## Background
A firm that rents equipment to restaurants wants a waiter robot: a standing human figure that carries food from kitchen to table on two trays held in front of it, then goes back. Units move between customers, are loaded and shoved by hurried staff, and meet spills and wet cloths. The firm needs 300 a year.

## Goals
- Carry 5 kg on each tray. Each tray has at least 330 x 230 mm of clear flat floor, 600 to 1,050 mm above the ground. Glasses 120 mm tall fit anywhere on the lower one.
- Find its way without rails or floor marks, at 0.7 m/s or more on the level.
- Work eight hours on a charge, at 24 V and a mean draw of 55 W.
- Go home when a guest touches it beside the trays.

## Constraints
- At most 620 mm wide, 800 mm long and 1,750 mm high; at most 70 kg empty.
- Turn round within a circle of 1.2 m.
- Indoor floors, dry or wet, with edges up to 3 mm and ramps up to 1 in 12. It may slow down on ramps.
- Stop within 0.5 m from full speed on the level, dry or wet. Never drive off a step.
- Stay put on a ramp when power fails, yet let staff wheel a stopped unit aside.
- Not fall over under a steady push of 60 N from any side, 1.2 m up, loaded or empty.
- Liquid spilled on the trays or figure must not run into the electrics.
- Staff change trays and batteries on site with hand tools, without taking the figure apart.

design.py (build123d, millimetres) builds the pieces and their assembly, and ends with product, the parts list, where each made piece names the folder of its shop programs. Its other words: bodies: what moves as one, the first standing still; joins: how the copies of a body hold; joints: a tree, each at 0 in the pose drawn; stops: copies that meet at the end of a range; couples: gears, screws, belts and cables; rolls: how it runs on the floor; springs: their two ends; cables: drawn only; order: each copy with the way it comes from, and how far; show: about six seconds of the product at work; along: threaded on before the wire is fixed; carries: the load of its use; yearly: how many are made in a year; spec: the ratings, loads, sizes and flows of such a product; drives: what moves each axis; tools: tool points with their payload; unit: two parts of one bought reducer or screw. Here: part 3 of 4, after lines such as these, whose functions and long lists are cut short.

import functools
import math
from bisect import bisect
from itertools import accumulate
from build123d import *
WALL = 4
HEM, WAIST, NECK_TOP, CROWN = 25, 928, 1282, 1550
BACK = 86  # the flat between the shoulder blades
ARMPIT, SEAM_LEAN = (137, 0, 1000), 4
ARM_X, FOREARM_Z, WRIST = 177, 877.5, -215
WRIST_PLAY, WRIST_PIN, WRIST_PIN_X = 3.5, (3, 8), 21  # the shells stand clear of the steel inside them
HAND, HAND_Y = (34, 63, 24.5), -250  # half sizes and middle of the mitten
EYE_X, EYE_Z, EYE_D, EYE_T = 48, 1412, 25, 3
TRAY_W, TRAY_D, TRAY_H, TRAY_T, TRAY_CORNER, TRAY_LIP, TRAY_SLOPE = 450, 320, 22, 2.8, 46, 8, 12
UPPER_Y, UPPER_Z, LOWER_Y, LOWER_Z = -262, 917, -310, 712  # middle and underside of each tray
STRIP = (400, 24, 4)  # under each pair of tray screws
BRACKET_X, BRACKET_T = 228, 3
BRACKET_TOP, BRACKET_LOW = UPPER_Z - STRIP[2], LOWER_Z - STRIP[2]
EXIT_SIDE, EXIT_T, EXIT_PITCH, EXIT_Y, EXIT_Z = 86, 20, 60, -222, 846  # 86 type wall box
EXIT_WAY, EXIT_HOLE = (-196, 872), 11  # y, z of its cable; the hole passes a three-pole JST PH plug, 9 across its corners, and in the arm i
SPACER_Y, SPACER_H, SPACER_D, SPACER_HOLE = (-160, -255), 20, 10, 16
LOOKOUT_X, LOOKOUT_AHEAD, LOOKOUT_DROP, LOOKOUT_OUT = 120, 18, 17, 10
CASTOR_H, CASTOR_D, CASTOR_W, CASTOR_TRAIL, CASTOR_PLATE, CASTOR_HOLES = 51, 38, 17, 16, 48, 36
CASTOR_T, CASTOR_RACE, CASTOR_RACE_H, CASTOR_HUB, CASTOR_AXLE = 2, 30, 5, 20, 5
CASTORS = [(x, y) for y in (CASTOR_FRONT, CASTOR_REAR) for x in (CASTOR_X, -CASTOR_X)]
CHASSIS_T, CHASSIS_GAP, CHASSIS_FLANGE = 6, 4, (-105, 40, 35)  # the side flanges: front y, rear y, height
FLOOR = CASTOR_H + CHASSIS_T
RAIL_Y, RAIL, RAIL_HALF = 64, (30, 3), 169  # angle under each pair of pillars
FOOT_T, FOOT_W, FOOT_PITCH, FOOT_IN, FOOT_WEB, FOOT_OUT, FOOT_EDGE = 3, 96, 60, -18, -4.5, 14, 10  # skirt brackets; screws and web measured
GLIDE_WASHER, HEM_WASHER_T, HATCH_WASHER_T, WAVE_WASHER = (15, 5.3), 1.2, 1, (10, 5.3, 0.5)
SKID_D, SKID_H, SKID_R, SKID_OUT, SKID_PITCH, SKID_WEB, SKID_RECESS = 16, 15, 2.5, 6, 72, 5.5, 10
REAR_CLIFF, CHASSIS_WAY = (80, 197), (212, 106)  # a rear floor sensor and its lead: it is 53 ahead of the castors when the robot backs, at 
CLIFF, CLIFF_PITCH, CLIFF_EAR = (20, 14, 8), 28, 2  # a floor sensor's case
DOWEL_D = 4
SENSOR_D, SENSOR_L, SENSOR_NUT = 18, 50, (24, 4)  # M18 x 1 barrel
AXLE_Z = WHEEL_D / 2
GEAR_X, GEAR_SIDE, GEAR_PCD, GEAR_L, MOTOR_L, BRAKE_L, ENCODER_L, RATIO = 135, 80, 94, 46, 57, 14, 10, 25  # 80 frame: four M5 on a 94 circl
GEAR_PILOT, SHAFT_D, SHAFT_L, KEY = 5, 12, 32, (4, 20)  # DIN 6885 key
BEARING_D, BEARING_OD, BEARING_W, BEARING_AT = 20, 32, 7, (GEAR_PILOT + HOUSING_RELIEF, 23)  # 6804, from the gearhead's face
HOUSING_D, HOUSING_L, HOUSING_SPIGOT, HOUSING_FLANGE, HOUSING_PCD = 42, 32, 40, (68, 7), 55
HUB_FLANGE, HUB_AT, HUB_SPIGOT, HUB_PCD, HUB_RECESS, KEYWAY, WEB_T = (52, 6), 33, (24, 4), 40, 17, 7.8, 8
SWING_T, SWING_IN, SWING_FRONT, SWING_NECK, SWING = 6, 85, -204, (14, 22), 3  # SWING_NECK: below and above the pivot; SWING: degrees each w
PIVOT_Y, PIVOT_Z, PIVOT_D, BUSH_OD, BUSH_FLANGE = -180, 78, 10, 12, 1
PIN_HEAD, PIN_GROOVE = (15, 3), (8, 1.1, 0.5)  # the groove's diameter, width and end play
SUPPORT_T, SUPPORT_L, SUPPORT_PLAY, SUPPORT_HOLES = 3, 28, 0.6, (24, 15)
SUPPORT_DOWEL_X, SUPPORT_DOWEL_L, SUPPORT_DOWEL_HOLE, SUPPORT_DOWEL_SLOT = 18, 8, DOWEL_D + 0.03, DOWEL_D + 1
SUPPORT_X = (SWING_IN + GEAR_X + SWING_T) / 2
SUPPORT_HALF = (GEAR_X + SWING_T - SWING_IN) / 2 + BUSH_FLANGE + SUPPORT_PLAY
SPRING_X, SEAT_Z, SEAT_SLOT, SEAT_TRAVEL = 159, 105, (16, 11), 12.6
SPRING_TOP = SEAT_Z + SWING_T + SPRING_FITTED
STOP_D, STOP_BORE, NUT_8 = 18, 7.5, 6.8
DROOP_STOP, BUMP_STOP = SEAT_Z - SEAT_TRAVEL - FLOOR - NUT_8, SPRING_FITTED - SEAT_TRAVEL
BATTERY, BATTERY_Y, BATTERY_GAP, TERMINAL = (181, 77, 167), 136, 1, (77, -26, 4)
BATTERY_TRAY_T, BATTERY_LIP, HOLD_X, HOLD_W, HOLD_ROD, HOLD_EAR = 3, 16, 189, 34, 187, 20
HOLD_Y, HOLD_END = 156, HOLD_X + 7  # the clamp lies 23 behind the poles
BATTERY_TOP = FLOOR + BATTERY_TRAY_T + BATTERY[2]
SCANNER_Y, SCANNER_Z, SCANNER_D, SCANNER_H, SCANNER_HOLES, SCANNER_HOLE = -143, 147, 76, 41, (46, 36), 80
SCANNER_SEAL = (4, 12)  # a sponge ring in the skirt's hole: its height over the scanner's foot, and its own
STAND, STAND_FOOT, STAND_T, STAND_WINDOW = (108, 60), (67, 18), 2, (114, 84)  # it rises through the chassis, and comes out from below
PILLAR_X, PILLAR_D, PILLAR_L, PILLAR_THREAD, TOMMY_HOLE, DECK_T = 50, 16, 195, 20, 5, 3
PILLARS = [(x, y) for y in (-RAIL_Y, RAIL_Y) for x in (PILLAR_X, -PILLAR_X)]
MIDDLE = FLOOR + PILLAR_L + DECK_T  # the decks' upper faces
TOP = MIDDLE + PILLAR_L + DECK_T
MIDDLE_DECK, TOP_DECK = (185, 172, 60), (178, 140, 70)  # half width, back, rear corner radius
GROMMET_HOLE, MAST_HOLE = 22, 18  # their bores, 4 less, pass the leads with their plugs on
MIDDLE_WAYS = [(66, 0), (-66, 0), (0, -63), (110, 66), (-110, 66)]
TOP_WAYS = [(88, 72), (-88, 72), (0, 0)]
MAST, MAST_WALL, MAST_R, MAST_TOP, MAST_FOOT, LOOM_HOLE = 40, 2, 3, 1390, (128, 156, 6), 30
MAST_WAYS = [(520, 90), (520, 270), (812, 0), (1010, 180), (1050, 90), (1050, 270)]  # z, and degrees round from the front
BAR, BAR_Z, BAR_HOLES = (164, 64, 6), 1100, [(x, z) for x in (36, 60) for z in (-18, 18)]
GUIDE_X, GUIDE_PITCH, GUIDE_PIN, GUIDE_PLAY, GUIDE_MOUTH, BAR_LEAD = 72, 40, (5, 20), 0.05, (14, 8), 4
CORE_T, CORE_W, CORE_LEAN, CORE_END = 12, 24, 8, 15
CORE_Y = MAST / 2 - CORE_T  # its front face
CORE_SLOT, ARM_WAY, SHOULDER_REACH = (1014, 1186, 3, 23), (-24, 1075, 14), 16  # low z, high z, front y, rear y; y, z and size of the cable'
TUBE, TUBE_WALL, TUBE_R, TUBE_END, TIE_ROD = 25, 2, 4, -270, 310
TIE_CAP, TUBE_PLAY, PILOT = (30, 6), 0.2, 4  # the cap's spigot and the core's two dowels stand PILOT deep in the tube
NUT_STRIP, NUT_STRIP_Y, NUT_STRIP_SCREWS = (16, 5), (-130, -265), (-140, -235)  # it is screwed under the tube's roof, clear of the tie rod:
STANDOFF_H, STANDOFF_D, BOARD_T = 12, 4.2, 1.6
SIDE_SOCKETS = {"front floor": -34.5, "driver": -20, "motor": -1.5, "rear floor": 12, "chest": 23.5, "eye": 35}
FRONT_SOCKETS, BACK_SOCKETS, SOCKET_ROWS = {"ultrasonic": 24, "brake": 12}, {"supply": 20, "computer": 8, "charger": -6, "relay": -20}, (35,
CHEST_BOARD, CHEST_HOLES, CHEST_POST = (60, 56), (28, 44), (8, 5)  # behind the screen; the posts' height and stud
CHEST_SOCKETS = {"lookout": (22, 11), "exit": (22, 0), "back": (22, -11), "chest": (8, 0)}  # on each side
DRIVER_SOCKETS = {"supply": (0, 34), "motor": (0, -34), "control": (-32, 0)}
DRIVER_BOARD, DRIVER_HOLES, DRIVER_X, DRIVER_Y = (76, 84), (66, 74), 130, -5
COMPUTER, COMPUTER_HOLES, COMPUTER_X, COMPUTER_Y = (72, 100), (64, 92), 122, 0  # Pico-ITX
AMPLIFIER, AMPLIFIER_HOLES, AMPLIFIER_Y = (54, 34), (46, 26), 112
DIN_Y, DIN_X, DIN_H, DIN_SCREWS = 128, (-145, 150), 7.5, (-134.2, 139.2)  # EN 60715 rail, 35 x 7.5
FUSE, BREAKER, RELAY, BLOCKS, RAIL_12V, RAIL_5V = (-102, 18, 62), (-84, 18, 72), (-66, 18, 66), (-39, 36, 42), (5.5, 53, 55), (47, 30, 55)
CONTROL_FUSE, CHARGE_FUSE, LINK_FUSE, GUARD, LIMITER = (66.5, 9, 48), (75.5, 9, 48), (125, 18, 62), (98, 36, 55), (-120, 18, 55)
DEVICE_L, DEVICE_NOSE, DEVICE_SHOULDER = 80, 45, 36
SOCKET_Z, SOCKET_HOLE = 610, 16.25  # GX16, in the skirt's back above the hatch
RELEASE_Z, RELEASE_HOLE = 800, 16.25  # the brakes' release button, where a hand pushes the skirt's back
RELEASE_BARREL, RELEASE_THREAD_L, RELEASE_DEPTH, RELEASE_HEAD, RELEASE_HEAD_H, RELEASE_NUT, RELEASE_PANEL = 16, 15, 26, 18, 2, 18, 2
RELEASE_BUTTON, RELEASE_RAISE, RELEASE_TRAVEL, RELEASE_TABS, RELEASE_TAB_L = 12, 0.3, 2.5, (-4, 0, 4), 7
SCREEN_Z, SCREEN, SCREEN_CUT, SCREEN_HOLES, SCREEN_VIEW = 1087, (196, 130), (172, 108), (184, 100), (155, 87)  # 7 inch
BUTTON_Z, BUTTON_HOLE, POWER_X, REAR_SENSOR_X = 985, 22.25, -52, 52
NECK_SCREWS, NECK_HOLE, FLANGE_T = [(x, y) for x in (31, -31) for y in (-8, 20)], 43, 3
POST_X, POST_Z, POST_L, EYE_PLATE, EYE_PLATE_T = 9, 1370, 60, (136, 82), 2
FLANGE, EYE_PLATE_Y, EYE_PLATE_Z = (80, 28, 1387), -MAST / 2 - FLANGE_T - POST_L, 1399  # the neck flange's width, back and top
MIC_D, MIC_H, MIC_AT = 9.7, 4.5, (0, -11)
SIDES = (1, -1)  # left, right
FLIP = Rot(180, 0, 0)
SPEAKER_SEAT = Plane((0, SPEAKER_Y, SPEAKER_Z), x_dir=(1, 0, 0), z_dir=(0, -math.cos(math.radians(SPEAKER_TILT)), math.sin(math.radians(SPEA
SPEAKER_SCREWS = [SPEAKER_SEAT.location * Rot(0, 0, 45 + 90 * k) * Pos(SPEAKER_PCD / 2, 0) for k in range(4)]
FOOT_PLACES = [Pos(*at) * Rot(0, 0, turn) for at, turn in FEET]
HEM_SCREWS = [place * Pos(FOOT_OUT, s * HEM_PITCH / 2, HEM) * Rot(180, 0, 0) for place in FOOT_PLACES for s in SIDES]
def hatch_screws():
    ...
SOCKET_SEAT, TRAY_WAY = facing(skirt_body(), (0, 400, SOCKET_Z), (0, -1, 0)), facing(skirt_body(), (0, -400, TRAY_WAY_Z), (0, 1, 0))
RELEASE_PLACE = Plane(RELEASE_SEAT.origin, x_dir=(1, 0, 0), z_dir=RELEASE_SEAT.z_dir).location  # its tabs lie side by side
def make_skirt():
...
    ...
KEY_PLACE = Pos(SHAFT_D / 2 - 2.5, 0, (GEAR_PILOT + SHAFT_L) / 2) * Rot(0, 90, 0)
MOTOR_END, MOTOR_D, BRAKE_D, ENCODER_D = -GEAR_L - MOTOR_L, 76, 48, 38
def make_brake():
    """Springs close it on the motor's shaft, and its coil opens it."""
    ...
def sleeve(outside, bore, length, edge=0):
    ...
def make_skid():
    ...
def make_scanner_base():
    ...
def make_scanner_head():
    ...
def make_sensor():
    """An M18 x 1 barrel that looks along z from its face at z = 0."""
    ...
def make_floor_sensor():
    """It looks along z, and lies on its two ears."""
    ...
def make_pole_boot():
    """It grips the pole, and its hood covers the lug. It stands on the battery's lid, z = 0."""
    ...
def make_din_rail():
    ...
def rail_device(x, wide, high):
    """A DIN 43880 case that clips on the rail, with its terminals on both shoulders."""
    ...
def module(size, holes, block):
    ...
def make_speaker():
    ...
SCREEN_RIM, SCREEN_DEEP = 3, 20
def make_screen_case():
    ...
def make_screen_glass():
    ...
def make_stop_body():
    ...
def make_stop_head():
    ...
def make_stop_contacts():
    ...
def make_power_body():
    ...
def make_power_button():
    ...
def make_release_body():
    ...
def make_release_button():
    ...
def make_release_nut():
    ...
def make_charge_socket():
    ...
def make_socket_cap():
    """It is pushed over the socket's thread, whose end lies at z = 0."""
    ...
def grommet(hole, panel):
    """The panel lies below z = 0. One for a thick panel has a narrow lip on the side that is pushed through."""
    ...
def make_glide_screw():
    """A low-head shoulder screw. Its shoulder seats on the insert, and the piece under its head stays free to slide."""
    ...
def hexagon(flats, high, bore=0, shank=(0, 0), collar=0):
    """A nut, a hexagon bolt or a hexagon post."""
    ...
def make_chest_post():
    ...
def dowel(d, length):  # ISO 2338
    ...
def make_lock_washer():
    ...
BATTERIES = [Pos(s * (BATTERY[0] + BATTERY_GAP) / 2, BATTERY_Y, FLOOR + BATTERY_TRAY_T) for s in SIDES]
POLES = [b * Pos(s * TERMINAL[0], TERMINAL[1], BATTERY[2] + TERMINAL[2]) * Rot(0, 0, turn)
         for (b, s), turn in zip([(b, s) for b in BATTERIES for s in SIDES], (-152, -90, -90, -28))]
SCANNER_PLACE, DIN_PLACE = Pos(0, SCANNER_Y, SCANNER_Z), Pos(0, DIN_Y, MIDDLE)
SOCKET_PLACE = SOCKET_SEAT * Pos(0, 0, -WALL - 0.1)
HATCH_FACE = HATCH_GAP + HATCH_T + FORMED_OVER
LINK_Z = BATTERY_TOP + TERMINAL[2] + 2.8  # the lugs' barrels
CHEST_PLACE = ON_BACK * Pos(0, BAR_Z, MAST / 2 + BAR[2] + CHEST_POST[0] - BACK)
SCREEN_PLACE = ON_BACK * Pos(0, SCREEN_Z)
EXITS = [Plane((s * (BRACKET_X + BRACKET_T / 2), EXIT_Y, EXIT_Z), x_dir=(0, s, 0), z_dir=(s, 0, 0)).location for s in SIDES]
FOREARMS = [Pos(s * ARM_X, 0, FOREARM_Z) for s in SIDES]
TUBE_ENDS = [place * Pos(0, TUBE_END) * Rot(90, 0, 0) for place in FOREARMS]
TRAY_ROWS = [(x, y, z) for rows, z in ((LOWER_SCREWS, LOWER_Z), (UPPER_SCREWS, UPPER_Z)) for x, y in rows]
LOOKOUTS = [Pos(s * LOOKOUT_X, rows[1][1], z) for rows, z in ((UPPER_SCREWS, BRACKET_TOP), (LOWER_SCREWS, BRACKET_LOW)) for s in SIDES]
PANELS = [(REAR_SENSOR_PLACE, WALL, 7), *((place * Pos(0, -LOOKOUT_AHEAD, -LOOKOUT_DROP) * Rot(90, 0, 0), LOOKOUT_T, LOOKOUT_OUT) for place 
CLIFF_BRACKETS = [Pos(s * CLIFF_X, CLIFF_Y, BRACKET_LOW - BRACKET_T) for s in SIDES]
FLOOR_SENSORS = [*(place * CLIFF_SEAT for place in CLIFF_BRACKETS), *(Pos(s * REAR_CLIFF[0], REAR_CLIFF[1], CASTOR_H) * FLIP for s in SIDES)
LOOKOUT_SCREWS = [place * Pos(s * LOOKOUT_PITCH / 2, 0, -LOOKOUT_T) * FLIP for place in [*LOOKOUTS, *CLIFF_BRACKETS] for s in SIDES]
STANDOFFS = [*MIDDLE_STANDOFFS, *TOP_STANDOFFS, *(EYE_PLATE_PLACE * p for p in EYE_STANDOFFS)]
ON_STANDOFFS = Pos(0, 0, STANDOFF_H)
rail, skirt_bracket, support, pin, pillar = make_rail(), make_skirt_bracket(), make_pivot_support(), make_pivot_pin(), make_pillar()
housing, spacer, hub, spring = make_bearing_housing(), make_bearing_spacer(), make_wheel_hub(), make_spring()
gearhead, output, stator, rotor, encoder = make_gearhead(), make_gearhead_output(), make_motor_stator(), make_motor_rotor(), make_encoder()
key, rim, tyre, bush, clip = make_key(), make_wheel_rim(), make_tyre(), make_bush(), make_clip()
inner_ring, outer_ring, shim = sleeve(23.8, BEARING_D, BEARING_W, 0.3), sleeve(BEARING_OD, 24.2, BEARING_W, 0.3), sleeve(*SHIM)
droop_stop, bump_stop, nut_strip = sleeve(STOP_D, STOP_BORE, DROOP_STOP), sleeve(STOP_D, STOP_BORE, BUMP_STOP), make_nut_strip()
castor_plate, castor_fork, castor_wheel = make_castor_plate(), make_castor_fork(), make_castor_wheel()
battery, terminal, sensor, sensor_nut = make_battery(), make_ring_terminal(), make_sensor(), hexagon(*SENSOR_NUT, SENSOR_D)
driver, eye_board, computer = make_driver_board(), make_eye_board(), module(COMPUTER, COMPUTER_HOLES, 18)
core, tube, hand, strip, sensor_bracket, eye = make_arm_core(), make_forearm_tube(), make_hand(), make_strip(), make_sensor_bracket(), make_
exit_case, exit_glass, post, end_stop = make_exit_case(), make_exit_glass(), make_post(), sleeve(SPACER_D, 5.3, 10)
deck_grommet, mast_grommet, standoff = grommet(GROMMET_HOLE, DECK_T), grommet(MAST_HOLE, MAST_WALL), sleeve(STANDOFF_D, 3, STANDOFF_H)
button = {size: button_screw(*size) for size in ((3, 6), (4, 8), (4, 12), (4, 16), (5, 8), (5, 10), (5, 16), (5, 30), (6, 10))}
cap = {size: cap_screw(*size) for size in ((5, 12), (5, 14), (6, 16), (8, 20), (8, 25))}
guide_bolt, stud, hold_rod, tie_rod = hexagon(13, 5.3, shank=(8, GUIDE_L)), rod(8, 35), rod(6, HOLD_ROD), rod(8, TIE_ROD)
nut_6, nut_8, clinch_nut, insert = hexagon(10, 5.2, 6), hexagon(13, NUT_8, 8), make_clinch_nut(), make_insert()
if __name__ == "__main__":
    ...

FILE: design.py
    lock_nut_4, lock_nut_6, lock_nut_8 = hexagon(7, 3.2, 4, collar=5), hexagon(10, 5.2, 6, collar=7), hexagon(13, NUT_8, 8, collar=9.2)
    washer_3, washer_5, large_5, large_8 = sleeve(7, 3.2, 0.5), sleeve(10, 5.3, 1), sleeve(15, 5.3, 1), sleeve(24, 8.4, 2)
    tray_spacer, spacer_seal, lock_washer = sleeve(SPACER_D, 5.3, SPACER_H), sleeve(SPACER_HOLE, SPACER_D, SPACER_H - 2), make_lock_washer()
    brake, boot, tie_cap, chest_post, chassis_grommet = make_brake(), make_pole_boot(), make_tie_cap(), make_chest_post(), grommet(MAST_HOLE, CHASSIS_T)
    sonar, floor_sensor, floor_sensor_bracket = make_sensor(), make_floor_sensor(), make_floor_sensor_bracket()
    support_dowel, core_dowel, wrist_pin = dowel(DOWEL_D, SUPPORT_DOWEL_L), dowel(DOWEL_D, CORE_T + PILOT), dowel(*WRIST_PIN)
    skid, glide_screw, guide_pin, tie_nut = make_skid(), make_glide_screw(), dowel(*GUIDE_PIN), hexagon(13, NUT_8, 8, collar=9.5)
    hem_washer, hatch_washer, wave_washer = sleeve(*GLIDE_WASHER, HEM_WASHER_T), sleeve(*GLIDE_WASHER, HATCH_WASHER_T), sleeve(*WAVE_WASHER)
    assembly = Compound(children=[
        Location() * make_chassis(),  # Chassis-1
        *[Rot(0, 0, turn) * Pos(0, RAIL_Y + RAIL[0] / 2, CASTOR_H) * FLIP * rail for turn in (0, 180)],  # Rail
        *[Pos(s * SPRING_X, -RAIL_Y, CASTOR_H - RAIL[1]) * FLIP * cap[8, 20] for s in SIDES],  # Rail screw
        *[Pos(s * SPRING_X, -RAIL_Y, FLOOR) * lock_nut_8 for s in SIDES],  # Rail nut
        *[Pos(s * SPRING_X, RAIL_Y, SPRING_TOP + 2) * guide_bolt for s in SIDES],  # Guide bolt
        *[Pos(s * SPRING_X, RAIL_Y, FLOOR) * nut_8 for s in SIDES],  # Guide nut
        *[place * skirt_bracket for place in FOOT_PLACES],  # Skirt bracket
        *[place * button[5, 8] for place in FOOT_SCREWS],  # Skirt bracket screw
        *[place * skid for place in SKIDS],  # Anti-tip skid
        *[place * Pos(0, 0, SKID_WEB) * button[5, 8] for place in SKIDS],  # Skid screw
        *[Pos(x, y, CASTOR_H) * castor_plate for x, y in CASTORS],  # Castor plate
        *[Pos(x, y, CASTOR_H) * castor_fork for x, y in CASTORS],  # Castor fork
        *[Pos(x, y, CASTOR_H) * castor_wheel for x, y in CASTORS],  # Castor wheel
        *[Pos(x, y, CASTOR_H - CASTOR_T) * FLIP * button[5, 8] for x, y in CASTOR_SCREWS],  # Castor screw
        *[Pos(s * SUPPORT_X, PIVOT_Y, FLOOR) * support for s in SIDES],  # Pivot support
        *[Pos(x, y, FLOOR + SUPPORT_T) * button[5, 8] for x, y in SUPPORT_SCREWS],  # Support screw
        *[Pos(x, y, FLOOR + SUPPORT_T - SUPPORT_DOWEL_L) * support_dowel for x, y in SUPPORT_DOWELS],  # Support dowel
        *[place * pin for place in PIVOTS],  # Pivot pin
        *[place * Pos(0, 0, -PIN_GRIP - PIN_GROOVE[2] - 1.05) * Rot(0, 0, -90) * clip for place in PIVOTS],  # Pivot clip
        Location() * make_left_swing_arm(),  # Left swing arm-1
        Location() * make_right_swing_arm(),  # Right swing arm-1
        *[place * turn * Pos(0, 0, SUPPORT_HALF - SUPPORT_PLAY - BUSH_FLANGE) * bush for place in PIVOTS for turn in (Location(), FLIP)],  # Pivot bush
        *[place * turn * Pos(0, 0, SUPPORT_HALF - SUPPORT_PLAY) * shim for place in PIVOTS for turn in (Location(), FLIP)],  # Pivot shim
        *[Pos(s * SPRING_X, RAIL_Y, FLOOR + NUT_8) * droop_stop for s in SIDES],  # Droop stop
        *[Pos(s * SPRING_X, RAIL_Y, SPRING_TOP - BUMP_STOP) * bump_stop for s in SIDES],  # Bump stop
        *[Pos(s * SPRING_X, RAIL_Y, SEAT_Z + SWING_T) * spring for s in SIDES],  # Suspension spring
        *[Pos(s * SPRING_X, RAIL_Y, SPRING_TOP) * large_8 for s in SIDES],  # Spring washer
        *[Pos(s * SPRING_X, RAIL_Y, CASTOR_H - RAIL[1]) * FLIP * lock_nut_8 for s in SIDES],  # Spring nut
        *[axle * gearhead for axle in AXLES],  # Gearhead
        *[axle * output for axle in AXLES],  # Gearhead output
        *[axle * stator for axle in AXLES],  # Motor stator

        *[axle * rotor for axle in AXLES],  # Motor rotor
        *[axle * brake for axle in AXLES],  # Motor brake
        *[axle * encoder for axle in AXLES],  # Motor encoder
        *[axle * Pos(0, 0, SWING_T) * p * cap[5, 14] for axle in AXLES for p in circle_of(GEAR_PCD, 45)],  # Gearhead screw
        *[axle * housing for axle in AXLES],  # Bearing housing
        *[axle * Pos(0, 0, SWING_T + HOUSING_FLANGE[1]) * p * cap[5, 12] for axle in AXLES for p in circle_of(HOUSING_PCD)],  # Housing screw
        *[axle * Pos(0, 0, z) * outer_ring for axle in AXLES for z in BEARING_AT],  # Bearing outer ring
        *[axle * Pos(0, 0, z) * inner_ring for axle in AXLES for z in BEARING_AT],  # Bearing inner ring
        *[axle * Pos(0, 0, BEARING_AT[0] + BEARING_W) * spacer for axle in AXLES],  # Bearing spacer
        *[axle * KEY_PLACE * key for axle in AXLES],  # Key
        *[axle * hub for axle in AXLES],  # Wheel hub
        *[axle * Pos(0, 0, SHAFT_L) * large_5 for axle in AXLES],  # Hub washer
        *[axle * Pos(0, 0, SHAFT_L + 1) * cap[5, 12] for axle in AXLES],  # Hub screw
        *[axle * rim for axle in AXLES],  # Wheel rim
        *[axle * tyre for axle in AXLES],  # Tyre
        *[axle * Pos(0, 0, WEB_AT + WEB_T) * p * cap[5, 14] for axle in AXLES for p in circle_of(HUB_PCD, 45)],  # Wheel screw
        Pos(0, SCANNER_Y, CASTOR_H) * make_scanner_stand(),  # Scanner stand-1
        *[Pos(x, y, CASTOR_H - STAND_T) * FLIP * button[5, 8] for x, y in STAND_SCREWS],  # Stand screw
        SCANNER_PLACE * make_scanner_base(),  # Scanner base-1
        SCANNER_PLACE * make_scanner_head(),  # Scanner head-1
        *[SCANNER_PLACE * c * Pos(0, 0, -STAND_T) * FLIP * button[3, 6] for c in corners(SCANNER_HOLES)],  # Scanner screw
        SCANNER_PLACE * Pos(0, 0, SCANNER_SEAL[0]) * sleeve(SCANNER_HOLE, SCANNER_D, SCANNER_SEAL[1]),  # Scanner seal-1
        *[place * Pos(0, 0, out) * sensor for place, t, out in PANELS[:3]],  # Infrared sensor
        *[place * Pos(0, 0, out) * sonar for place, t, out in PANELS[3:]],  # Ultrasonic sensor
        *[place * floor_sensor for place in FLOOR_SENSORS],  # Floor sensor
        *[place * Pos(s * CLIFF_PITCH / 2, 0, CLIFF_EAR) * button[3, 6] for place in FLOOR_SENSORS for s in SIDES],  # Floor sensor screw
        *[Pos(s * CHASSIS_WAY[0], CHASSIS_WAY[1], FLOOR) * chassis_grommet for s in SIDES],  # Chassis grommet
        *[place * Pos(0, 0, -t - SENSOR_NUT[1]) * sensor_nut for place, t, out in PANELS],  # Inner sensor nut
        *[place * sensor_nut for place, t, out in PANELS],  # Outer sensor nut
        Pos(0, BATTERY_Y, FLOOR) * make_battery_tray(),  # Battery tray-1
        *[place * battery for place in BATTERIES],  # Battery
        Pos(0, HOLD_Y, BATTERY_TOP) * make_battery_clamp(),  # Battery clamp-1
        Pos(0, KEEPER_Y, FLOOR) * make_battery_stop(),  # Battery stop-1
        *[Pos(x, y, FLOOR + BATTERY_TRAY_T) * button[5, 8] for x, y in KEEPER_SCREWS],  # Battery stop screw
        *[Pos(s * HOLD_X, HOLD_Y, CASTOR_H + 0.5 + HOLD_ROD) * hold_rod for s in SIDES],  # Battery rod
        *[Pos(s * HOLD_X, HOLD_Y, FLOOR + BATTERY_TRAY_T) * nut_6 for s in SIDES],  # Battery tray nut
        *[Pos(s * HOLD_X, HOLD_Y, BATTERY_TOP + BATTERY_TRAY_T) * lock_nut_6 for s in SIDES],  # Battery clamp nut
        *[place * terminal for place in POLES],  # Ring terminal
        *[place * Pos(0, 0, 1) * lock_washer for place in POLES],  # Pole washer
        *[place * Pos(0, 0, 2.2) * button[5, 10] for place in POLES],  # Pole screw
        *[place * Pos(0, 0, -TERMINAL[2]) * boot for place in POLES],  # Pole boot
        *[Pos(x, y, z) * pillar for z in (FLOOR, MIDDLE) for x, y in PILLARS],  # Pillar
        *[Pos(x, y, CASTOR_H - RAIL[1]) * FLIP * cap[8, 20] for x, y in PILLARS],  # Pillar screw
        *[Pos(x, y, MIDDLE + 14) * stud for x, y in PILLARS],  # Pillar stud
        Pos(0, 0, MIDDLE - DECK_T) * make_middle_deck(),  # Middle deck-1
        Pos(0, 0, TOP - DECK_T) * make_top_deck(),  # Top deck-1
        *[Pos(x, y, z) * deck_grommet for z, ways in ((MIDDLE, MIDDLE_WAYS), (TOP, TOP_WAYS)) for x, y in ways],  # Deck grommet
        *[place * standoff for place in STANDOFFS],  # Standoff
        *[place * ON_STANDOFFS * Pos(0, 0, BOARD_T) * button[3, 6] for place in STANDOFFS],  # Board screw
        MAIN_PLACE * ON_STANDOFFS * make_main_board(),  # Main board-1
        *[place * ON_STANDOFFS * driver for place in DRIVER_PLACES],  # Driver board
        *[place * ON_STANDOFFS * computer for place in COMPUTER_PLACES],  # Computer
        AMPLIFIER_PLACE * ON_STANDOFFS * module(AMPLIFIER, AMPLIFIER_HOLES, 10),  # Amplifier-1
        *[DIN_PLACE * Pos(x, 0, -DECK_T) * FLIP * clinch_nut for x in DIN_SCREWS],  # DIN rail nut
        DIN_PLACE * make_din_rail(),  # DIN rail-1
        *[DIN_PLACE * Pos(x, 0, 1) * end_stop for x in DIN_SCREWS],  # DIN rail end stop
        *[DIN_PLACE * Pos(x, 0, 11) * button[5, 16] for x in DIN_SCREWS],  # DIN rail screw
        DIN_PLACE * Pos(FUSE[0], 0) * rail_device(*FUSE),  # Fuse-1
        DIN_PLACE * Pos(BREAKER[0], 0) * rail_device(*BREAKER),  # Breaker-1
        DIN_PLACE * Pos(RELAY[0], 0) * rail_device(*RELAY),  # Motor relay-1
        DIN_PLACE * Pos(BLOCKS[0], 0) * rail_device(*BLOCKS),  # Terminal blocks-1
        DIN_PLACE * Pos(RAIL_12V[0], 0) * rail_device(*RAIL_12V),  # Converter 12 V-1
        DIN_PLACE * Pos(RAIL_5V[0], 0) * rail_device(*RAIL_5V),  # Converter 5 V-1
        DIN_PLACE * Pos(CONTROL_FUSE[0], 0) * rail_device(*CONTROL_FUSE),  # Control fuse-1
        DIN_PLACE * Pos(CHARGE_FUSE[0], 0) * rail_device(*CHARGE_FUSE),  # Charge fuse-1
        DIN_PLACE * Pos(LINK_FUSE[0], 0) * rail_device(*LINK_FUSE),  # Link fuse-1
        DIN_PLACE * Pos(GUARD[0], 0) * rail_device(*GUARD),  # Battery guard-1
        DIN_PLACE * Pos(LIMITER[0], 0) * rail_device(*LIMITER),  # Inrush limiter-1
        SOCKET_PLACE * make_charge_socket(),  # Charging socket-1
        SOCKET_SEAT * hexagon(18, 2, 16),  # Charging socket nut-1
        SOCKET_PLACE * Pos(0, 0, 11.5) * make_socket_cap(),  # Charging socket cap-1
        Pos(0, 0, TOP) * make_mast_foot(),  # Mast foot-1
        *[Pos(x, y, MAST_LOW) * cap[8, 25] for x, y in PILLARS],  # Mast screw
        Location() * make_mast(),  # Mast-1
        Pos(0, MAST / 2, BAR_Z) * Rot(-90, 0, 0) * make_shoulder_bar(),  # Shoulder bar-1
        Pos(0, MAST_WALL - MAST / 2, POST_Z) * Rot(-90, 0, 0) * make_post_plate(),  # Post plate-1
        *[CHEST_PLACE * c * Pos(0, 0, -CHEST_POST[0]) * chest_post for c in corners(CHEST_HOLES)],  # Chest board post
        CHEST_PLACE * make_chest_board(),  # Chest board-1
        *[CHEST_PLACE * c * Pos(0, 0, BOARD_T) * button[3, 6] for c in corners(CHEST_HOLES)],  # Chest board screw
        *[place * mast_grommet for place in MAST_PLACES],  # Mast grommet
        Location() * make_skirt(),  # Skirt-1
        TRAY_WAY * grommet(MAST_HOLE, WALL),  # Skirt grommet-1
        *[place * insert for place in HEM_SCREWS],  # Hem insert
        *[place * Pos(0, 0, FOOT_T) * hem_washer for place in HEM_SCREWS],  # Hem washer
        *[place * Pos(0, 0, FOOT_T + HEM_WASHER_T) * wave_washer for place in HEM_SCREWS],  # Hem wave washer
        *[place * glide_screw for place in HEM_SCREWS],  # Hem screw
        *[place * insert for place in [*hatch_screws(), *SPEAKER_SCREWS, *SCREEN_SCREWS, *(p * FLIP for p in SHOULDER_SCREWS)]],  # Shell insert
        Location() * make_hatch(),  # Hatch-1
        Location() * make_vent_hood(),  # Vent hood-1
        *[place * Pos(0, 0, HATCH_FACE) * hatch_washer for place in hatch_screws()],  # Hatch washer
        *[place * Pos(0, 0, HATCH_FACE + HATCH_WASHER_T) * wave_washer for place in hatch_screws()],  # Hatch wave washer
        *[place * glide_screw for place in hatch_screws()],  # Hatch screw
        RELEASE_PLACE * make_release_body(),  # Brake release body-1
        RELEASE_PLACE * make_release_button(),  # Brake release button-1
        RELEASE_PLACE * Pos(0, 0, RELEASE_PANEL - WALL - 0.15) * make_release_nut(),  # Brake release nut-1
        SPEAKER_SEAT.location * make_speaker(),  # Speaker-1
        *[place * Pos(0, 0, 3) * button[4, 8] for place in SPEAKER_SCREWS],  # Speaker screw
        Location() * make_torso(),  # Torso-1
        SCREEN_PLACE * make_screen_case(),  # Screen case-1
        SCREEN_PLACE * make_screen_glass(),  # Screen glass-1
        *[place * Pos(0, 0, SCREEN_RIM) * button[4, 8] for place in SCREEN_SCREWS],  # Screen screw
        STOP_PLACE * make_stop_body(),  # Emergency stop body-1
        STOP_PLACE * make_stop_head(),  # Emergency stop head-1
        STOP_PLACE * Pos(0, 0, -WALL - 6) * sleeve(29, 22, 6),  # Emergency stop nut-1
        STOP_PLACE * make_stop_contacts(),  # Emergency stop contacts-1
        POWER_PLACE * make_power_body(),  # Power switch body-1
        POWER_PLACE * make_power_button(),  # Power switch button-1
        POWER_PLACE * Pos(0, 0, -WALL - 3) * hexagon(25, 3, 22),  # Power switch nut-1
        Location() * make_head(),  # Head-1
        Location() * make_neck_flange(),  # Neck flange-1
        *[Pos(x, y, NECK_TOP + WALL + FLANGE_T) * clinch_nut for x, y in NECK_SCREWS],  # Neck nut
        *[Pos(x, y, NECK_TOP - WALL) * FLIP * washer_5 for x, y in NECK_SCREWS],  # Neck washer
        *[Pos(x, y, NECK_TOP - WALL - 1) * FLIP * cap[5, 14] for x, y in NECK_SCREWS],  # Neck screw
        *[place * Pos(0, 0, FLANGE_T) * post for place in POSTS],  # Head post
        EYE_PLATE_PLACE * make_eye_plate(),  # Eye plate-1
        *[place * Pos(0, 0, FLANGE_T + POST_L + EYE_PLATE_T) * button[6, 10] for place in POSTS],  # Eye plate screw
        *[EYE_PLATE_PLACE * spot * Pos(0, 0, EYE_PLATE_T) * mast_grommet for spot in EYE_SPOTS],  # Eye grommet
        *[EYE_PLATE_PLACE * spot * ON_STANDOFFS * eye_board for spot in EYE_SPOTS],  # Eye board
        EYE_PLATE_PLACE * Pos(*MIC_AT, EYE_PLATE_T) * turned([(0, 0), (MIC_D / 2, 0), (MIC_D / 2, -MIC_H), (0, -MIC_H)]),  # Microphone-1
        Location() * make_visor(),  # Visor-1
        *[place * Pos(0, 0, -EYE_T - 0.3) * eye for place in eye_places()],  # Eye
        Location() * make_scarf(),  # Scarf-1
        Location() * make_left_arm(),  # Left arm-1
        Location() * make_right_arm(),  # Right arm-1
        *[place * Pos(0, 0, -WALL) * FLIP * button[4, 8] for place in SHOULDER_SCREWS],  # Shoulder screw
        *[place * Pos(0, HAND_Y) * hand for place in FOREARMS],  # Hand
        *[place * p * Pos(0, 0, -WRIST_PIN[1] / 2) * wrist_pin for place in FOREARMS for p in WRIST_PINS],  # Wrist pin
        *[Pos(0, CORE_Y + CORE_T / 2) * Rot(0, 0, turn) * Rot(90, 0, 0) * core for turn in (0, 180)],  # Arm core
        *[Pos(s * x, MAST / 2 + BAR[2], BAR_Z + z) * Rot(-90, 0, 0) * cap[6, 16] for s in SIDES for x, z in BAR_HOLES],  # Core screw
        *[Pos(s * x, MAST / 2, z) * Rot(90, 0, 0) * core_dowel for s in SIDES for x, z in CORE_DOWELS],  # Core dowel
        *[Pos(s * GUIDE_X, CORE_Y, BAR_Z + t * GUIDE_PITCH / 2) * Rot(-90, 0, 0) * guide_pin for s in SIDES for t in SIDES],  # Core guide pin
        *[place * tube for place in FOREARMS],  # Forearm tube
        *[place * Pos(0, 0, TUBE / 2 - TUBE_WALL - NUT_STRIP[1]) * nut_strip for place in FOREARMS],  # Nut strip
        *[place * Pos(0, y, TUBE / 2) * button[3, 6] for place in FOREARMS for y in NUT_STRIP_SCREWS],  # Nut strip screw
        *[place * Pos(0, 0, TIE_ROD + TUBE_END - MAST / 2) * tie_rod for place in TUBE_ENDS],  # Tie rod
        *[place * tie_cap for place in TUBE_ENDS],  # Tie cap
        *[place * Pos(0, 0, TIE_CAP[1]) * tie_nut for place in TUBE_ENDS],  # Tie nut
        *[place * Pos(0, y, TUBE / 2) * tray_spacer for place in FOREARMS for y in SPACER_Y],  # Bracket spacer
        *[place * Pos(0, y, TUBE / 2) * spacer_seal for place in FOREARMS for y in SPACER_Y],  # Spacer seal
        Location() * make_left_bracket(),  # Left bracket-1
        Location() * make_right_bracket(),  # Right bracket-1
        *[Pos(s * ARM_X, y, BRACKET_TOP) * button[5, 30] for s in SIDES for y in SPACER_Y],  # Bracket screw
        *[place * exit_case for place in EXITS],  # Return button case
        *[place * exit_glass for place in EXITS],  # Return button glass
        *[place * Pos(s * EXIT_PITCH / 2, 0, -BRACKET_T) * FLIP * button[4, 12] for place in EXITS for s in SIDES],  # Return button screw
        *[Pos(0, y, z - STRIP[2]) * strip for x, y, z in TRAY_ROWS],  # Tray strip
        *[place * sensor_bracket for place in LOOKOUTS],  # Sensor bracket
        *[place * floor_sensor_bracket for place in CLIFF_BRACKETS],  # Floor sensor bracket
        *[place * washer_3 for place in LOOKOUT_SCREWS],  # Sensor bracket washer
        *[place * Pos(0, 0, 0.5) * button[3, 6] for place in LOOKOUT_SCREWS],  # Sensor bracket screw
        Pos(0, LOWER_Y, LOWER_Z) * make_lower_tray(),  # Lower tray-1
        Pos(0, UPPER_Y, UPPER_Z) * make_upper_tray(),  # Upper tray-1
        *[Pos(s * x, y, z + TRAY_T) * button[4, 16] for x, y, z in TRAY_ROWS for s in SIDES],  # Tray screw
        *[Pos(s * x, y, z - STRIP[2] - BRACKET_T) * FLIP * lock_nut_4 for x, y, z in TRAY_ROWS for s in SIDES],  # Tray nut
    ])


# ---- Harness

ON_MIDDLE, ON_TOP = (z - DECK_T + STANDOFF_H + BOARD_T for z in (MIDDLE, TOP))  # the boards' upper faces


def at(place, *point):
    return [round(v, 3) for v in (place * Pos(*point)).position]


def lead(d, colour, *points, start="frame"):
    """A cable along straight runs, bent at four diameters; its first straight moves with the body start."""
    points = [Vector(p) for p in points]
    runs = [b - a for a, b in zip(points, points[1:])]
    need = [0, *(4 * d * math.tan(math.radians(a.get_angle(b)) / 2) for a, b in zip(runs, runs[1:])), 0]
    room = [min(1, (run.length - 0.5) / (a + b or 1)) for run, a, b in zip(runs, need, need[1:])]
    cut = [n * min(room[max(k - 1, 0):k + 1]) for k, n in enumerate(need)]
    marks = [(p + run.normalized() * t, run.normalized()) for p, run, a, b in zip(points, runs, cut, cut[1:]) for t in (a, run.length - b)]
    return {"d": d, "finish": f"{colour} plastic",
            "through": [[start if k < 2 else "frame", [round(v, 2) for v in p], [round(v, 3) for v in way]] for k, (p, way) in enumerate(marks)]}


def arch(a, z, *rest):
    """Up from a to the height z, along that level, and down to the last point."""
    return [a, *((*tuple(p)[:2], z) for p in (a, *rest)), rest[-1]]


def socket(name, s=1):
    if name in SIDE_SOCKETS:
        return s * SOCKET_ROWS[0], SIDE_SOCKETS[name], ON_MIDDLE
    return (s * FRONT_SOCKETS[name], -SOCKET_ROWS[1], ON_MIDDLE) if name in FRONT_SOCKETS else (BACK_SOCKETS[name], SOCKET_ROWS[1], ON_MIDDLE)


def on_driver(name, s, aside=0):
    return s * DRIVER_X + DRIVER_SOCKETS[name][0] + aside, DRIVER_Y + DRIVER_SOCKETS[name][1] - abs(aside), ON_MIDDLE


def clamp(device, k, side=-1):
    """Terminal k of a device on the rail, in its front (-1) or back (1) shoulder."""
    return device[0] + 9 * (k - (device[1] // 9 - 1) / 2), DIN_Y + side * (DEVICE_L + DEVICE_NOSE) / 4, MIDDLE + DIN_H + DEVICE_SHOULDER - 1.5


def port(s, x, y):
    return s * COMPUTER_X + x, COMPUTER_Y + y, ON_TOP + 18


def to_top(start, s, dx, dy, end, *via):
    """From the middle deck through a side grommet of the top deck."""
    x, y = s * TOP_WAYS[0][0] + dx, TOP_WAYS[0][1] + dy
    return [start, (*start[:2], 375), *((*p, 385) for p in via), (x, y, 425), *arch((x, y, TOP), ON_TOP + 45, end)[1:]]


def up_mast(start, lane, x, y, *via):
    """From the middle deck, in one of seven lanes through the top deck's middle, to a place inside the mast."""
    u, v = 5.5 * math.cos(math.tau * lane / 7), 5.5 * math.sin(math.tau * lane / 7)
    return [start, (*start[:2], 355), *((*p, 365) for p in via), (u, v, 420), (u, v, 560), (x, y, 760)]


def from_chest(name, s, out, z):
    """From a socket of the chest board, sideways to out and down to z."""
    x, y, level = at(CHEST_PLACE, -s * CHEST_SOCKETS[name][0], CHEST_SOCKETS[name][1], BOARD_T)
    high = y + (24 if name == "chest" else 18)
    return [(x, y, level), (x, high, level), *[(s * out, high, level)] * (name != "chest"), (s * out, high, z)]


def down_arm(name, s, side):
    """From the chest board under the core's blade, through the shoulder and beside the forearm's tube, on its outer (1) or inner (-1) side."""
    x, out, z, (way_y, way_z, _) = s * (ARM_X + 15 * side), 70 - 3 * side, MAST_WAYS[-1][0], ARM_WAY
    return [*from_chest(name, s, out, z), (s * out, way_y, z), (s * 105, way_y, way_z + 2 * side), (x, way_y, way_z + 2 * side),
            (x, -18, 1000), (x, -18, EXIT_WAY[1]), (x, *EXIT_WAY)]


def under_tray(start, s, dz):
    """From the main board up the front of the decks, and out through the skirt's grommet."""
    inside, outside = (Vector(at(TRAY_WAY, 0, 0, depth)) + Vector(2 * s, 0, dz) for depth in (-45, 22))
    return [start, (*start[:2], 330), (inside.X, inside.Y + dz, 400), inside, outside]


def tail(k):
    """Where the lead leaves barrel sensor k."""
    place, t, out = PANELS[k]
    return at(place, 0, 0, out - SENSOR_L)


def out_back(start, lane, dx, dz, y, *via):
    return [*up_mast(start, lane, dx, 0, *via), (dx, 0, MAST_WAYS[3][0] + dz), (dx, y, MAST_WAYS[3][0] + dz)]


def side_cables(s, side):
    motor_x, brake_x, encoder_x = (s * (GEAR_X + MOTOR_END + z) for z in (MOTOR_L / 2, -BRAKE_L / 2, -BRAKE_L - ENCODER_L / 2))
    way_x, (rear_x, rear_y), (gate_x, gate_y) = s * MIDDLE_WAYS[0][0], (s * CHASSIS_WAY[0], CHASSIS_WAY[1]), MIDDLE_WAYS[3 + (s < 0)]
    lookout, sonar, front, loom_z = down_arm("lookout", s, -1), tail(3 + (s < 0)), FLOOR_SENSORS[s < 0], MAST_WAYS[-1][0]
    rear = at(FLOOR_SENSORS[2 + (s < 0)], 0, CLIFF[1] / 2, CLIFF[2] / 2)
    return [
        lead(5, "black", (motor_x, 0, AXLE_Z + MOTOR_D / 2), (motor_x, 0, 130), (s * 100, 0, 170), (way_x + s * 3, 0, 215),
             *arch((way_x + s * 3, 0, MIDDLE), 310, on_driver("motor", s))[1:], start=f"{side} swing"),
        lead(4, "grey", (encoder_x, 0, AXLE_Z + ENCODER_D / 2), (encoder_x, 0, 130), (s * 8, 0, 170), (way_x - s * 2, 3, 215),
             *arch((way_x - s * 2, 3, MIDDLE), 300, socket("motor", s))[1:], start=f"{side} swing"),
        lead(3, "red", *arch(clamp(RELAY, 0), 338, *[(75, 84)] * (s > 0), on_driver("supply", s, -2.5))),
        lead(3, "black", *arch(clamp(BLOCKS, 2), 326, (s * 75, 80), on_driver("supply", s, 2.5))),
        lead(4, "grey", *arch(socket("driver", s), 322, on_driver("control", s))),
        lead(3, "red", (brake_x, 0, AXLE_Z + BRAKE_D / 2), (brake_x, 0, 130), (s * 18, -4, 168), (way_x - s * 2, -4, 212),
             *arch((way_x - s * 2, -4, MIDDLE), 312, socket("brake", s))[1:], start=f"{side} swing"),
        lead(3, "grey", *under_tray(socket("front floor", s), s, 2), *(at(front, 0, -y, CLIFF[2] / 2) for y in (30, CLIFF[1] / 2))),
        lead(3, "grey", *under_tray(socket("ultrasonic", s), s, -2), (sonar[0], sonar[1] + 30, sonar[2]), sonar),
        lead(3, "grey", rear, (rear[0], rear_y, rear[2]), (rear_x, rear_y, 34), (rear_x, rear_y, 150), (rear_x, gate_y, 190), (gate_x + s * 4, gate_y, 205),
             *arch((gate_x + s * 4, gate_y, MIDDLE), 305, socket("rear floor", s))[1:]),
        lead(4, "grey", *up_mast(socket("chest", s), 0 if s > 0 else 4, s * 3, 0), (s * 3, 0, loom_z), (s * 48, 0, loom_z), *from_chest("chest", s, 48, loom_z)[::-1]),
        lead(3, "grey", *down_arm("exit", s, 1), (s * (BRACKET_X + BRACKET_T / 2), *EXIT_WAY)),
        lead(3, "grey", *lookout, (s * LOOKOUT_X, *EXIT_WAY), (s * LOOKOUT_X, -240, BRACKET_TOP - LOOKOUT_DROP), tail(1 + (s < 0))),
        lead(3, "white", *up_mast(socket("eye", s), 1 if s > 0 else 3, s * 10, 8), (s * 10, 8, EYE_Z), (s * EYE_X, -50, EYE_Z), (s * EYE_X, EYE_PLATE_Y - STANDOFF_H, EYE_Z))]


def from_cup(k, z, *rest):
    """From pole k of the charging socket, down behind the top deck to z."""
    cup, bend = (at(SOCKET_PLACE * Rot(0, 0, 30 + 120 * k), 3.8, 0, -depth) for depth in (12, 26))
    return [cup, bend, *((bend[0], TOP_DECK[1] + 6 + 3 * k, level) for level in (TOP + 40, z)), *((*p[:2], z) for p in rest), rest[-1]]


def from_release(s, z, end):
    """From a tab of the brakes' release button, down behind the top deck to z."""
    tab, bend = (at(RELEASE_PLACE, s * RELEASE_TABS[-1], 0, -RELEASE_DEPTH - RELEASE_TAB_L - more) for more in (0, 14))
    return [tab, bend, *((s * 24, TOP_DECK[1] + 8, level) for level in (TOP + 40, z)), (*tuple(end)[:2], z), end]

def base_cables():
    ends, level = [at(pole, 12, 0, 2.8) for pole in POLES], LINK_Z
    gate_x, gate_y = MIDDLE_WAYS[3][0] - 3, MIDDLE_WAYS[3][1]
    link_y = gate_y - 35  # the link's leads pass in front of the pillars, with room for two bends before their grommets
    return [
        *(lead(3.5, "red", end, (end[0], link_y, level), (s * (gate_x + 3), link_y, level), (*link, level), *arch((*link, MIDDLE), 358, *via, clamp(LINK_FUSE, 0, s))[1:])
          for s, end, via in zip(SIDES, ends[1:3], ([], [(-90, 88), (100, 88)])) for link in [(s * (gate_x + 3), gate_y - 5)]),
        lead(3.5, "black", ends[0], (gate_x, gate_y, level), *arch((gate_x, gate_y, MIDDLE), 348, clamp(BLOCKS, 3))[1:]),
        lead(3.5, "red", ends[3], (-gate_x, gate_y, level), *arch((-gate_x, gate_y, MIDDLE), 325, clamp(FUSE, 0))[1:]),
        lead(3.5, "red", *arch(clamp(FUSE, 0, 1), 352, clamp(BREAKER, 0))),
        lead(3.5, "red", *arch(clamp(BREAKER, 0, 1), 325, clamp(BLOCKS, 0, 1))),
        lead(3, "red", *arch(clamp(BLOCKS, 0), 346, clamp(LIMITER, 0))),
        lead(3, "red", *arch(clamp(LIMITER, 0, 1), 338, clamp(RELAY, 0, 1))),
        lead(2, "red", *arch(clamp(GUARD, 1, 1), 330, clamp(RAIL_12V, 2, 1))),
        lead(2, "black", *arch(clamp(GUARD, 2), 312, clamp(RAIL_5V, 2))),
        lead(2, "red", *arch(clamp(GUARD, 1), 332, (-15, 80), Vector(socket("relay")) + Vector(2.5, 0))),
        lead(2, "yellow", *arch(clamp(RELAY, 1, 1), 342, socket("relay"))),
        lead(2, "black", *arch(clamp(BLOCKS, 2, 1), 312, clamp(RAIL_12V, 1, 1))),
        lead(2, "black", *arch(clamp(BLOCKS, 3, 1), 322, clamp(RAIL_5V, 1, 1))),
        lead(2, "red", *arch(clamp(RAIL_12V, 3, 1), 312, clamp(RAIL_5V, 0, 1))),
        lead(2, "blue", *arch(clamp(RELAY, 1), 318, (-25, 85), Vector(socket("relay")) - Vector(2.5, 0))),
        lead(3, "black", *arch(clamp(RAIL_5V, 0), 316, (20, 85), socket("supply"))),
        lead(3, "red", *arch(clamp(BLOCKS, 1), 350, (10, DIN_Y), clamp(CONTROL_FUSE, 0))),
        lead(3, "red", *arch(clamp(BLOCKS, 1, 1), 335, clamp(CHARGE_FUSE, 0))),
        lead(2, "red", *from_cup(1, 345, clamp(CHARGE_FUSE, 0, 1))),
        lead(2, "black", *from_cup(2, 340, clamp(RAIL_5V, 2, 1))),
        lead(2, "blue", *from_cup(0, 360, socket("charger"))),
        lead(2, "red", *from_release(1, 366, clamp(CONTROL_FUSE, 0, 1))),
        lead(2, "orange", *from_release(-1, 366, Vector(socket("relay")) + Vector(5, 0))),
        lead(3, "black", *to_top(clamp(RAIL_12V, 4), 1, 0, 4, port(1, 18, 40))),
        lead(3, "black", *to_top(clamp(RAIL_12V, 0), -1, -3, 0, port(-1, -18, 40))),
        lead(3, "black", *to_top(clamp(RAIL_12V, 1), -1, 3, 0, (-10, AMPLIFIER_Y + 8, ON_TOP + 10))),
        lead(3, "grey", *to_top(socket("computer"), 1, 3.5, -2, port(1, 0, 35), (75, 35))),
        lead(3.5, "black", at(SCANNER_PLACE, 0, 0, 0), (0, SCANNER_Y, 115), (0, -60, 115), *to_top((0, -60, MIDDLE), 1, -3.5, -2, port(1, -18, 35))[1:]),
        lead(5, "blue", *arch(port(1, 0, -40), ON_TOP + 48, port(-1, 0, -40))),
        lead(3, "black", *arch(port(-1, 18, 30), ON_TOP + 60, (-10, AMPLIFIER_Y - 8, ON_TOP + 10)))]


def body_cables():
    way_z, back_z, tabs, blocks = MAST_WAYS[0][0], MAST_WAYS[3][0] + 2.8, BACK - 37, BACK - 47
    microphone = at(EYE_PLATE_PLACE, *MIC_AT, EYE_PLATE_T - MIC_H)
    to_microphone = [port(-1, 18, -3), (18 - COMPUTER_X, -3, way_z), (-8, -3, way_z), (-8, -3, 600), (0, -8, 1100), (0, -8, 1420), (0, -50, 1420), (0, -50, microphone[2]), microphone]
    return [
        lead(3, "grey", *from_chest("back", 1, 58, 1020), (REAR_SENSOR_X, 20, 1020), (REAR_SENSOR_X, 20, BUTTON_Z), tail(0)),
        *(lead(1.5, "blue", *(Vector(p) + Vector(0, 0, s) for p in from_chest("back", -1, 58 - s, 1024)), (s * 14, 25, 1024 + s), (s * 14, 25, BUTTON_Z - 5), (s * 14, blocks, BUTTON_Z - 5))
          for s in SIDES),
        lead(2, "red", *out_back(clamp(CONTROL_FUSE, 0, 1), 5, -3.8, -0.5, 32, (-25, 70)), (POWER_X - 5.5, 32, 1010), (POWER_X - 5.5, 32, BUTTON_Z), (POWER_X - 5.5, tabs, BUTTON_Z)),
        lead(2, "red", *out_back(clamp(GUARD, 0, 1), 6, -2.2, -3, 35), (POWER_X, 35, 1007), (POWER_X, 35, BUTTON_Z), (POWER_X, tabs, BUTTON_Z)),
        lead(2, "red", (POWER_X, tabs, BUTTON_Z), (POWER_X, 29, BUTTON_Z), (-14, 29, BUTTON_Z + 5), (-14, blocks, BUTTON_Z + 5)),
        lead(2, "yellow", *out_back(clamp(RELAY, 1, 1), 2, 0.6, -3.8, 30, (-25, 100)), (14, 30, BUTTON_Z + 5), (14, blocks, BUTTON_Z + 5)),
        lead(4.5, "black", port(-1, 0, 2), (-COMPUTER_X, 2, way_z), (3, 2, way_z), (3, 2, 600), (0, -3, 760), (0, -3, back_z), (0, BACK - 10, back_z),
             (0, BACK - 10, SCREEN_Z - SCREEN_CUT[1] / 2 + 1)),
        *(lead(1, colour, *(Vector(p) + Vector(s, s * (p[1] > -10), 0) * 0.6 for p in to_microphone)) for s, colour in zip(SIDES, ("red", "black"))),
        lead(3, "black", (10, AMPLIFIER_Y, ON_TOP + 10), (10, AMPLIFIER_Y, way_z), (50, 60, way_z), (50, 0, way_z), (0, 0, way_z), (0, 0, MAST_WAYS[2][0]),
             (0, -35, MAST_WAYS[2][0]), at(SPEAKER_SEAT.location, 0, 0, -32))]


# ---- Order of assembly

UP, DOWN, FORE, AFT = (0, 0, 1), (0, 0, -1), (0, -1, 0), (0, 1, 0)


def each(name, count, first=1):
    return [f"{name}-{k}" for k in range(first, first + count)]


def put(copies, way=None, travel=0, *then):
    """A step: the copies come from that way, or along further moves."""
    step = {"put": [copies] if isinstance(copies, str) else copies}
    way = [round(v, 4) for v in Plane(way).z_dir] if isinstance(way, Location) else way
    if then:
        return step | {"path": [[v * travel for v in way], *then]}
    return step | ({"from": list(way), "travel": travel} if way else {})


def group(name, steps, way, travel, *then):
    return [{"group": name, "steps": steps}, put(f"@{name}", way, travel, *then)]


def gearmotor(i):
    return [f"{name}-{i}" for name in ("Gearhead", "Gearhead output", "Motor stator", "Motor rotor", "Motor brake", "Motor encoder")]


def drive_steps(i, s, side):
    out, inward, bearing = (s, 0, 0), (-s, 0, 0), lambda k: [f"Bearing outer ring-{k}", f"Bearing inner ring-{k}"]
    return [
        *group(f"{side} drive", [
            put(f"{side.title()} swing arm-1"), put(f"Pivot bush-{2 * i - 1}", out, 20), put(f"Pivot bush-{2 * i}", inward, 20),
            *group(f"{side} bearings", [put(f"Bearing housing-{i}"), put(bearing(2 * i), inward, 40), put(f"Bearing spacer-{i}", inward, 40), put(bearing(2 * i - 1), inward, 30)], out, 50),
            put(each("Housing screw", 4, 4 * i - 3), out, 40),
            *group(f"{side} gearmotor", [put(gearmotor(i)), put(f"Key-{i}", (0, s, 0), 50)], inward, 100),
            put(each("Gearhead screw", 4, 4 * i - 3), out, 50), put(f"Wheel hub-{i}", out, 50), put(f"Hub washer-{i}", out, 30), put(f"Hub screw-{i}", out, 40),
            put([f"Wheel rim-{i}", f"Tyre-{i}"], out, 40), put(each("Wheel screw", 4, 4 * i - 3), out, 50),
            *group(f"{side} strut", [put(f"Guide bolt-{i}"), *(put(f"{name}-{i}", DOWN, 140) for name in ("Spring washer", "Bump stop", "Suspension spring"))], UP, 100),
            put(f"Droop stop-{i}", DOWN, 100), put(f"Guide nut-{i}", DOWN, 70)], UP, 200),
        put(each("Pivot shim", 2, 2 * i - 1), UP, 120), put(f"Pivot pin-{i}", out, 74, (0, 0, 120)), put(f"Pivot clip-{i}", UP, 120), put(f"Spring nut-{i}", DOWN, 60)]


def sensor_steps(k, *then):
    name, place = f"Infrared sensor-{k}" if k <= 3 else f"Ultrasonic sensor-{k - 3}", PANELS[k - 1][0]
    return [*group(f"sensor {k}", [put(name), put(f"Inner sensor nut-{k}", place * FLIP, 60)], place * FLIP, 30 if then else 150, *then), put(f"Outer sensor nut-{k}", place, 70)]


def strip_steps(strip, first):
    """A tray's front strip with its two sensors."""
    return [put(f"Tray strip-{strip}"), put(each("Sensor bracket", 2, first), DOWN, 20), put(each("Sensor bracket washer", 4, 2 * first - 1), DOWN, 50),
            put(each("Sensor bracket screw", 4, 2 * first - 1), DOWN, 50), *sensor_steps(first + 1), *sensor_steps(first + 2)]


def arm_steps(i, s, side):
    up = Vector(-s * math.sin(math.radians(CORE_LEAN)), 0, math.cos(math.radians(CORE_LEAN)))
    inward = SHOULDER_SCREWS[2 * i - 1] * FLIP
    return [*group(f"{side} arm", [
        put(f"{side.title()} arm-1"), put(each("Shell insert", 2, 13 + 2 * i), inward, 30),
        *group(f"{side} core", [put(f"Arm core-{i}"), put(each("Core dowel", 2, 2 * i - 1), FORE, 30), put(each("Core guide pin", 2, 2 * i - 1), AFT, 30)],
               UP, 24, tuple(up * 170), (-s * 60, 0, 0)),
        put(f"Tie rod-{i}", FORE, 260),
        *group(f"{side} tube", [put(f"Forearm tube-{i}"), put(f"Nut strip-{i}", FORE, 150), put(each("Nut strip screw", 2, 2 * i - 1), UP, 20)], FORE, 310),
        put(f"Tie cap-{i}", FORE, 40), put(f"Tie nut-{i}", FORE, 30),
        put(each("Wrist pin", 2, 2 * i - 1), FORE, 100), put(f"Hand-{i}", FORE, 90), put(each("Bracket spacer", 2, 2 * i - 1), UP, 400), put(each("Spacer seal", 2, 2 * i - 1), UP, 400)], (s, 0, 0), 280),
        *(put(f"Shoulder screw-{k}", inward, ARMPIT[0], (0, 200, 0)) for k in (2 * i - 1, 2 * i))]


def bracket_steps(i, s, side):
    return group(f"{side} bracket", [put(f"{side.title()} bracket-1"), put([f"Return button case-{i}", f"Return button glass-{i}"], (s, 0, 0), 30),
                                     put(each("Return button screw", 2, 2 * i - 1), (-s, 0, 0), 110), put(f"Floor sensor bracket-{i}", DOWN, 30),
                                     put(each("Sensor bracket washer", 2, 7 + 2 * i), DOWN, 40), put(each("Sensor bracket screw", 2, 7 + 2 * i), DOWN, 40),
                                     put(f"Floor sensor-{i}", CLIFF_SEAT, 30), put(each("Floor sensor screw", 2, 2 * i - 1), CLIFF_SEAT, 30)], (s, 0, 0), 160)


def battery_steps(i, *_):
    """Its leads and boots go on outside, with the link's fuse drawn; then it slides level through the hatch's opening, 13 clear of the deck."""
    poles = [put(each(name, 2, 2 * i - 1), UP, 30) for name in ("Ring terminal", "Pole washer", "Pole screw", "Pole boot")]
    return group(f"battery {i}", [put(f"Battery-{i}"), *poles], AFT, 220)


HANDS = [(1, 1, "left"), (2, -1, "right")]  # copy, sign of x, name
BY_THE_SCREEN = (0, 0, SCREEN_Z - BUTTON_Z), (0, 150, 0)
ON_RAIL = ["Link fuse-1", "Battery guard-1", "Charge fuse-1", "Control fuse-1", "Converter 5 V-1", "Converter 12 V-1", "Terminal blocks-1", "Motor relay-1", "Breaker-1", "Fuse-1", "Inrush limiter-1"]

ORDER = [
    put("Chassis-1"), put(each("Rail", 2), DOWN, 40), put(each("Rail screw", 2), DOWN, 50), put(each("Rail nut", 2), UP, 40),
    put(each("Skirt bracket", 4), DOWN, 40), put(each("Skirt bracket screw", 8), DOWN, 50), put(each("Anti-tip skid", 4), DOWN, 30), put(each("Skid screw", 4), DOWN, 30),
    *(put([f"Castor {part}-{k}" for part in ("plate", "fork", "wheel")], DOWN, 60) for k in range(1, 5)), put(each("Castor screw", 16), DOWN, 70),
    put(each("Support dowel", 4), UP, 60), put(each("Pivot support", 2), UP, 130), put(each("Support screw", 8), UP, 130),
    put(each("Floor sensor", 2, 3), DOWN, 60), put(each("Floor sensor screw", 4, 5), DOWN, 60), put(each("Chassis grommet", 2), UP, 60),
    *(step for hand in HANDS for step in drive_steps(*hand)),
    put("Battery tray-1", UP, 130), put(each("Battery rod", 2), UP, 140), put(each("Battery tray nut", 2), UP, 200),
    put(each("Pillar", 4), UP, 200), put(each("Pillar screw", 4), DOWN, 80), put(each("Pillar stud", 4), UP, 30),
    *group("middle deck", [
        put("Middle deck-1"), put(each("Standoff", 12), DOWN, 20), put(each("DIN rail nut", 2), DOWN, 20), put(each("Deck grommet", 5), UP, 60),
        put(["Main board-1", *each("Driver board", 2)], UP, 60), put(each("Board screw", 12), UP, 60),
        put("DIN rail-1", UP, 60), put("DIN rail end stop-2", UP, 60), put("DIN rail screw-2", UP, 60),
        *(put(name, (-1, 0, 0), 320) for name in ON_RAIL), put("DIN rail end stop-1", UP, 90), put("DIN rail screw-1", UP, 100)], UP, 40),
    put(each("Pillar", 4, 5), UP, 100),
    *group("top deck", [put("Top deck-1"), put(each("Standoff", 12, 13), DOWN, 20), put(each("Deck grommet", 3, 6), UP, 60),
                        put([*each("Computer", 2), "Amplifier-1"], UP, 20), put(each("Board screw", 12, 13), UP, 40)], UP, 20),
    *group("mast", [put("Mast foot-1"), put("Mast-1", UP, 20), put("Shoulder bar-1", AFT, 80), put("Post plate-1", UP, 60),
                    *(put(f"Mast grommet-{k}", place, 80) for k, place in enumerate(MAST_PLACES, 1))], UP, 50),
    put(each("Mast screw", 4), UP, 1000),
    *group("skirt", [put("Skirt-1"), put(each("Hem insert", 8), DOWN, 20), *(put(f"Shell insert-{k}", place, 120) for k, place in enumerate(hatch_screws(), 1)),
                     put(each("Shell insert", 4, 7), SPEAKER_SEAT.location, 200), put("Speaker-1", SPEAKER_SEAT.location, 200),
                     put(each("Speaker screw", 4), SPEAKER_SEAT.location, 200), put("Skirt grommet-1", TRAY_WAY, 140),
                     put("Charging socket-1", SOCKET_SEAT * FLIP, 30, (0, 0, -SOCKET_Z)), put("Charging socket nut-1", SOCKET_SEAT, 120),
                     put("Charging socket cap-1", SOCKET_SEAT, 120), put(["Brake release body-1", "Brake release button-1"], RELEASE_PLACE, 160),
                     put("Brake release nut-1", RELEASE_PLACE * FLIP, 40, (0, 0, -RELEASE_Z))], UP, 1400),
    *(put(each(name, 8), DOWN, 40) for name in ("Hem washer", "Hem wave washer", "Hem screw")),
    *group("scanner", [put("Scanner stand-1"), put(["Scanner base-1", "Scanner head-1"], UP, 20), put("Scanner seal-1", UP, 60), put(each("Scanner screw", 4), DOWN, 120)], DOWN, 200),
    put(each("Stand screw", 4), DOWN, 70),
    *group("bust", [
        put("Torso-1"), put(each("Shell insert", 4, 11), AFT, 20),
        put(["Emergency stop body-1", "Emergency stop head-1"], AFT, 30), put("Emergency stop nut-1", FORE, 20, *BY_THE_SCREEN), put("Emergency stop contacts-1", FORE, 10, *BY_THE_SCREEN),
        put(["Power switch body-1", "Power switch button-1"], AFT, 50), put("Power switch nut-1", FORE, 40, *BY_THE_SCREEN), *sensor_steps(1, *BY_THE_SCREEN),
        *group("head", [put("Head-1"), *group("flange", [put("Neck flange-1"), put(each("Neck nut", 4), UP, 110)], UP, 72, (0, -200, 0))], UP, 20),
        put(each("Neck washer", 4), DOWN, 420), put(each("Neck screw", 4), DOWN, 420), *(step for hand in HANDS for step in arm_steps(*hand))], FORE, 1, (0, 0, 560)),
    put(each("Core screw", 8), AFT, 260), put(each("Head post", 2), FORE, 260),
    *group("eyes", [put("Eye plate-1"), put(each("Standoff", 4, 25), AFT, 20), put(each("Eye grommet", 2), AFT, 20), put(each("Eye board", 2), FORE, 20),
                    put(each("Board screw", 4, 25), FORE, 20), put("Microphone-1", AFT, 20)], FORE, 200),
    put(each("Eye plate screw", 2), FORE, 200),
    *group("visor", [put("Visor-1"), *(put(f"Eye-{k}", place, 30) for k, place in enumerate(eye_places(), 1))], FORE, 200),
    put(each("Chest board post", 4), AFT, 260), put("Chest board-1", AFT, 260), put(each("Chest board screw", 4), AFT, 260),
    put(["Screen case-1", "Screen glass-1"], AFT, 200), put(each("Screen screw", 4), AFT, 200),
    *(step for hand in HANDS for step in bracket_steps(*hand)), put(each("Bracket screw", 4), UP, 700),
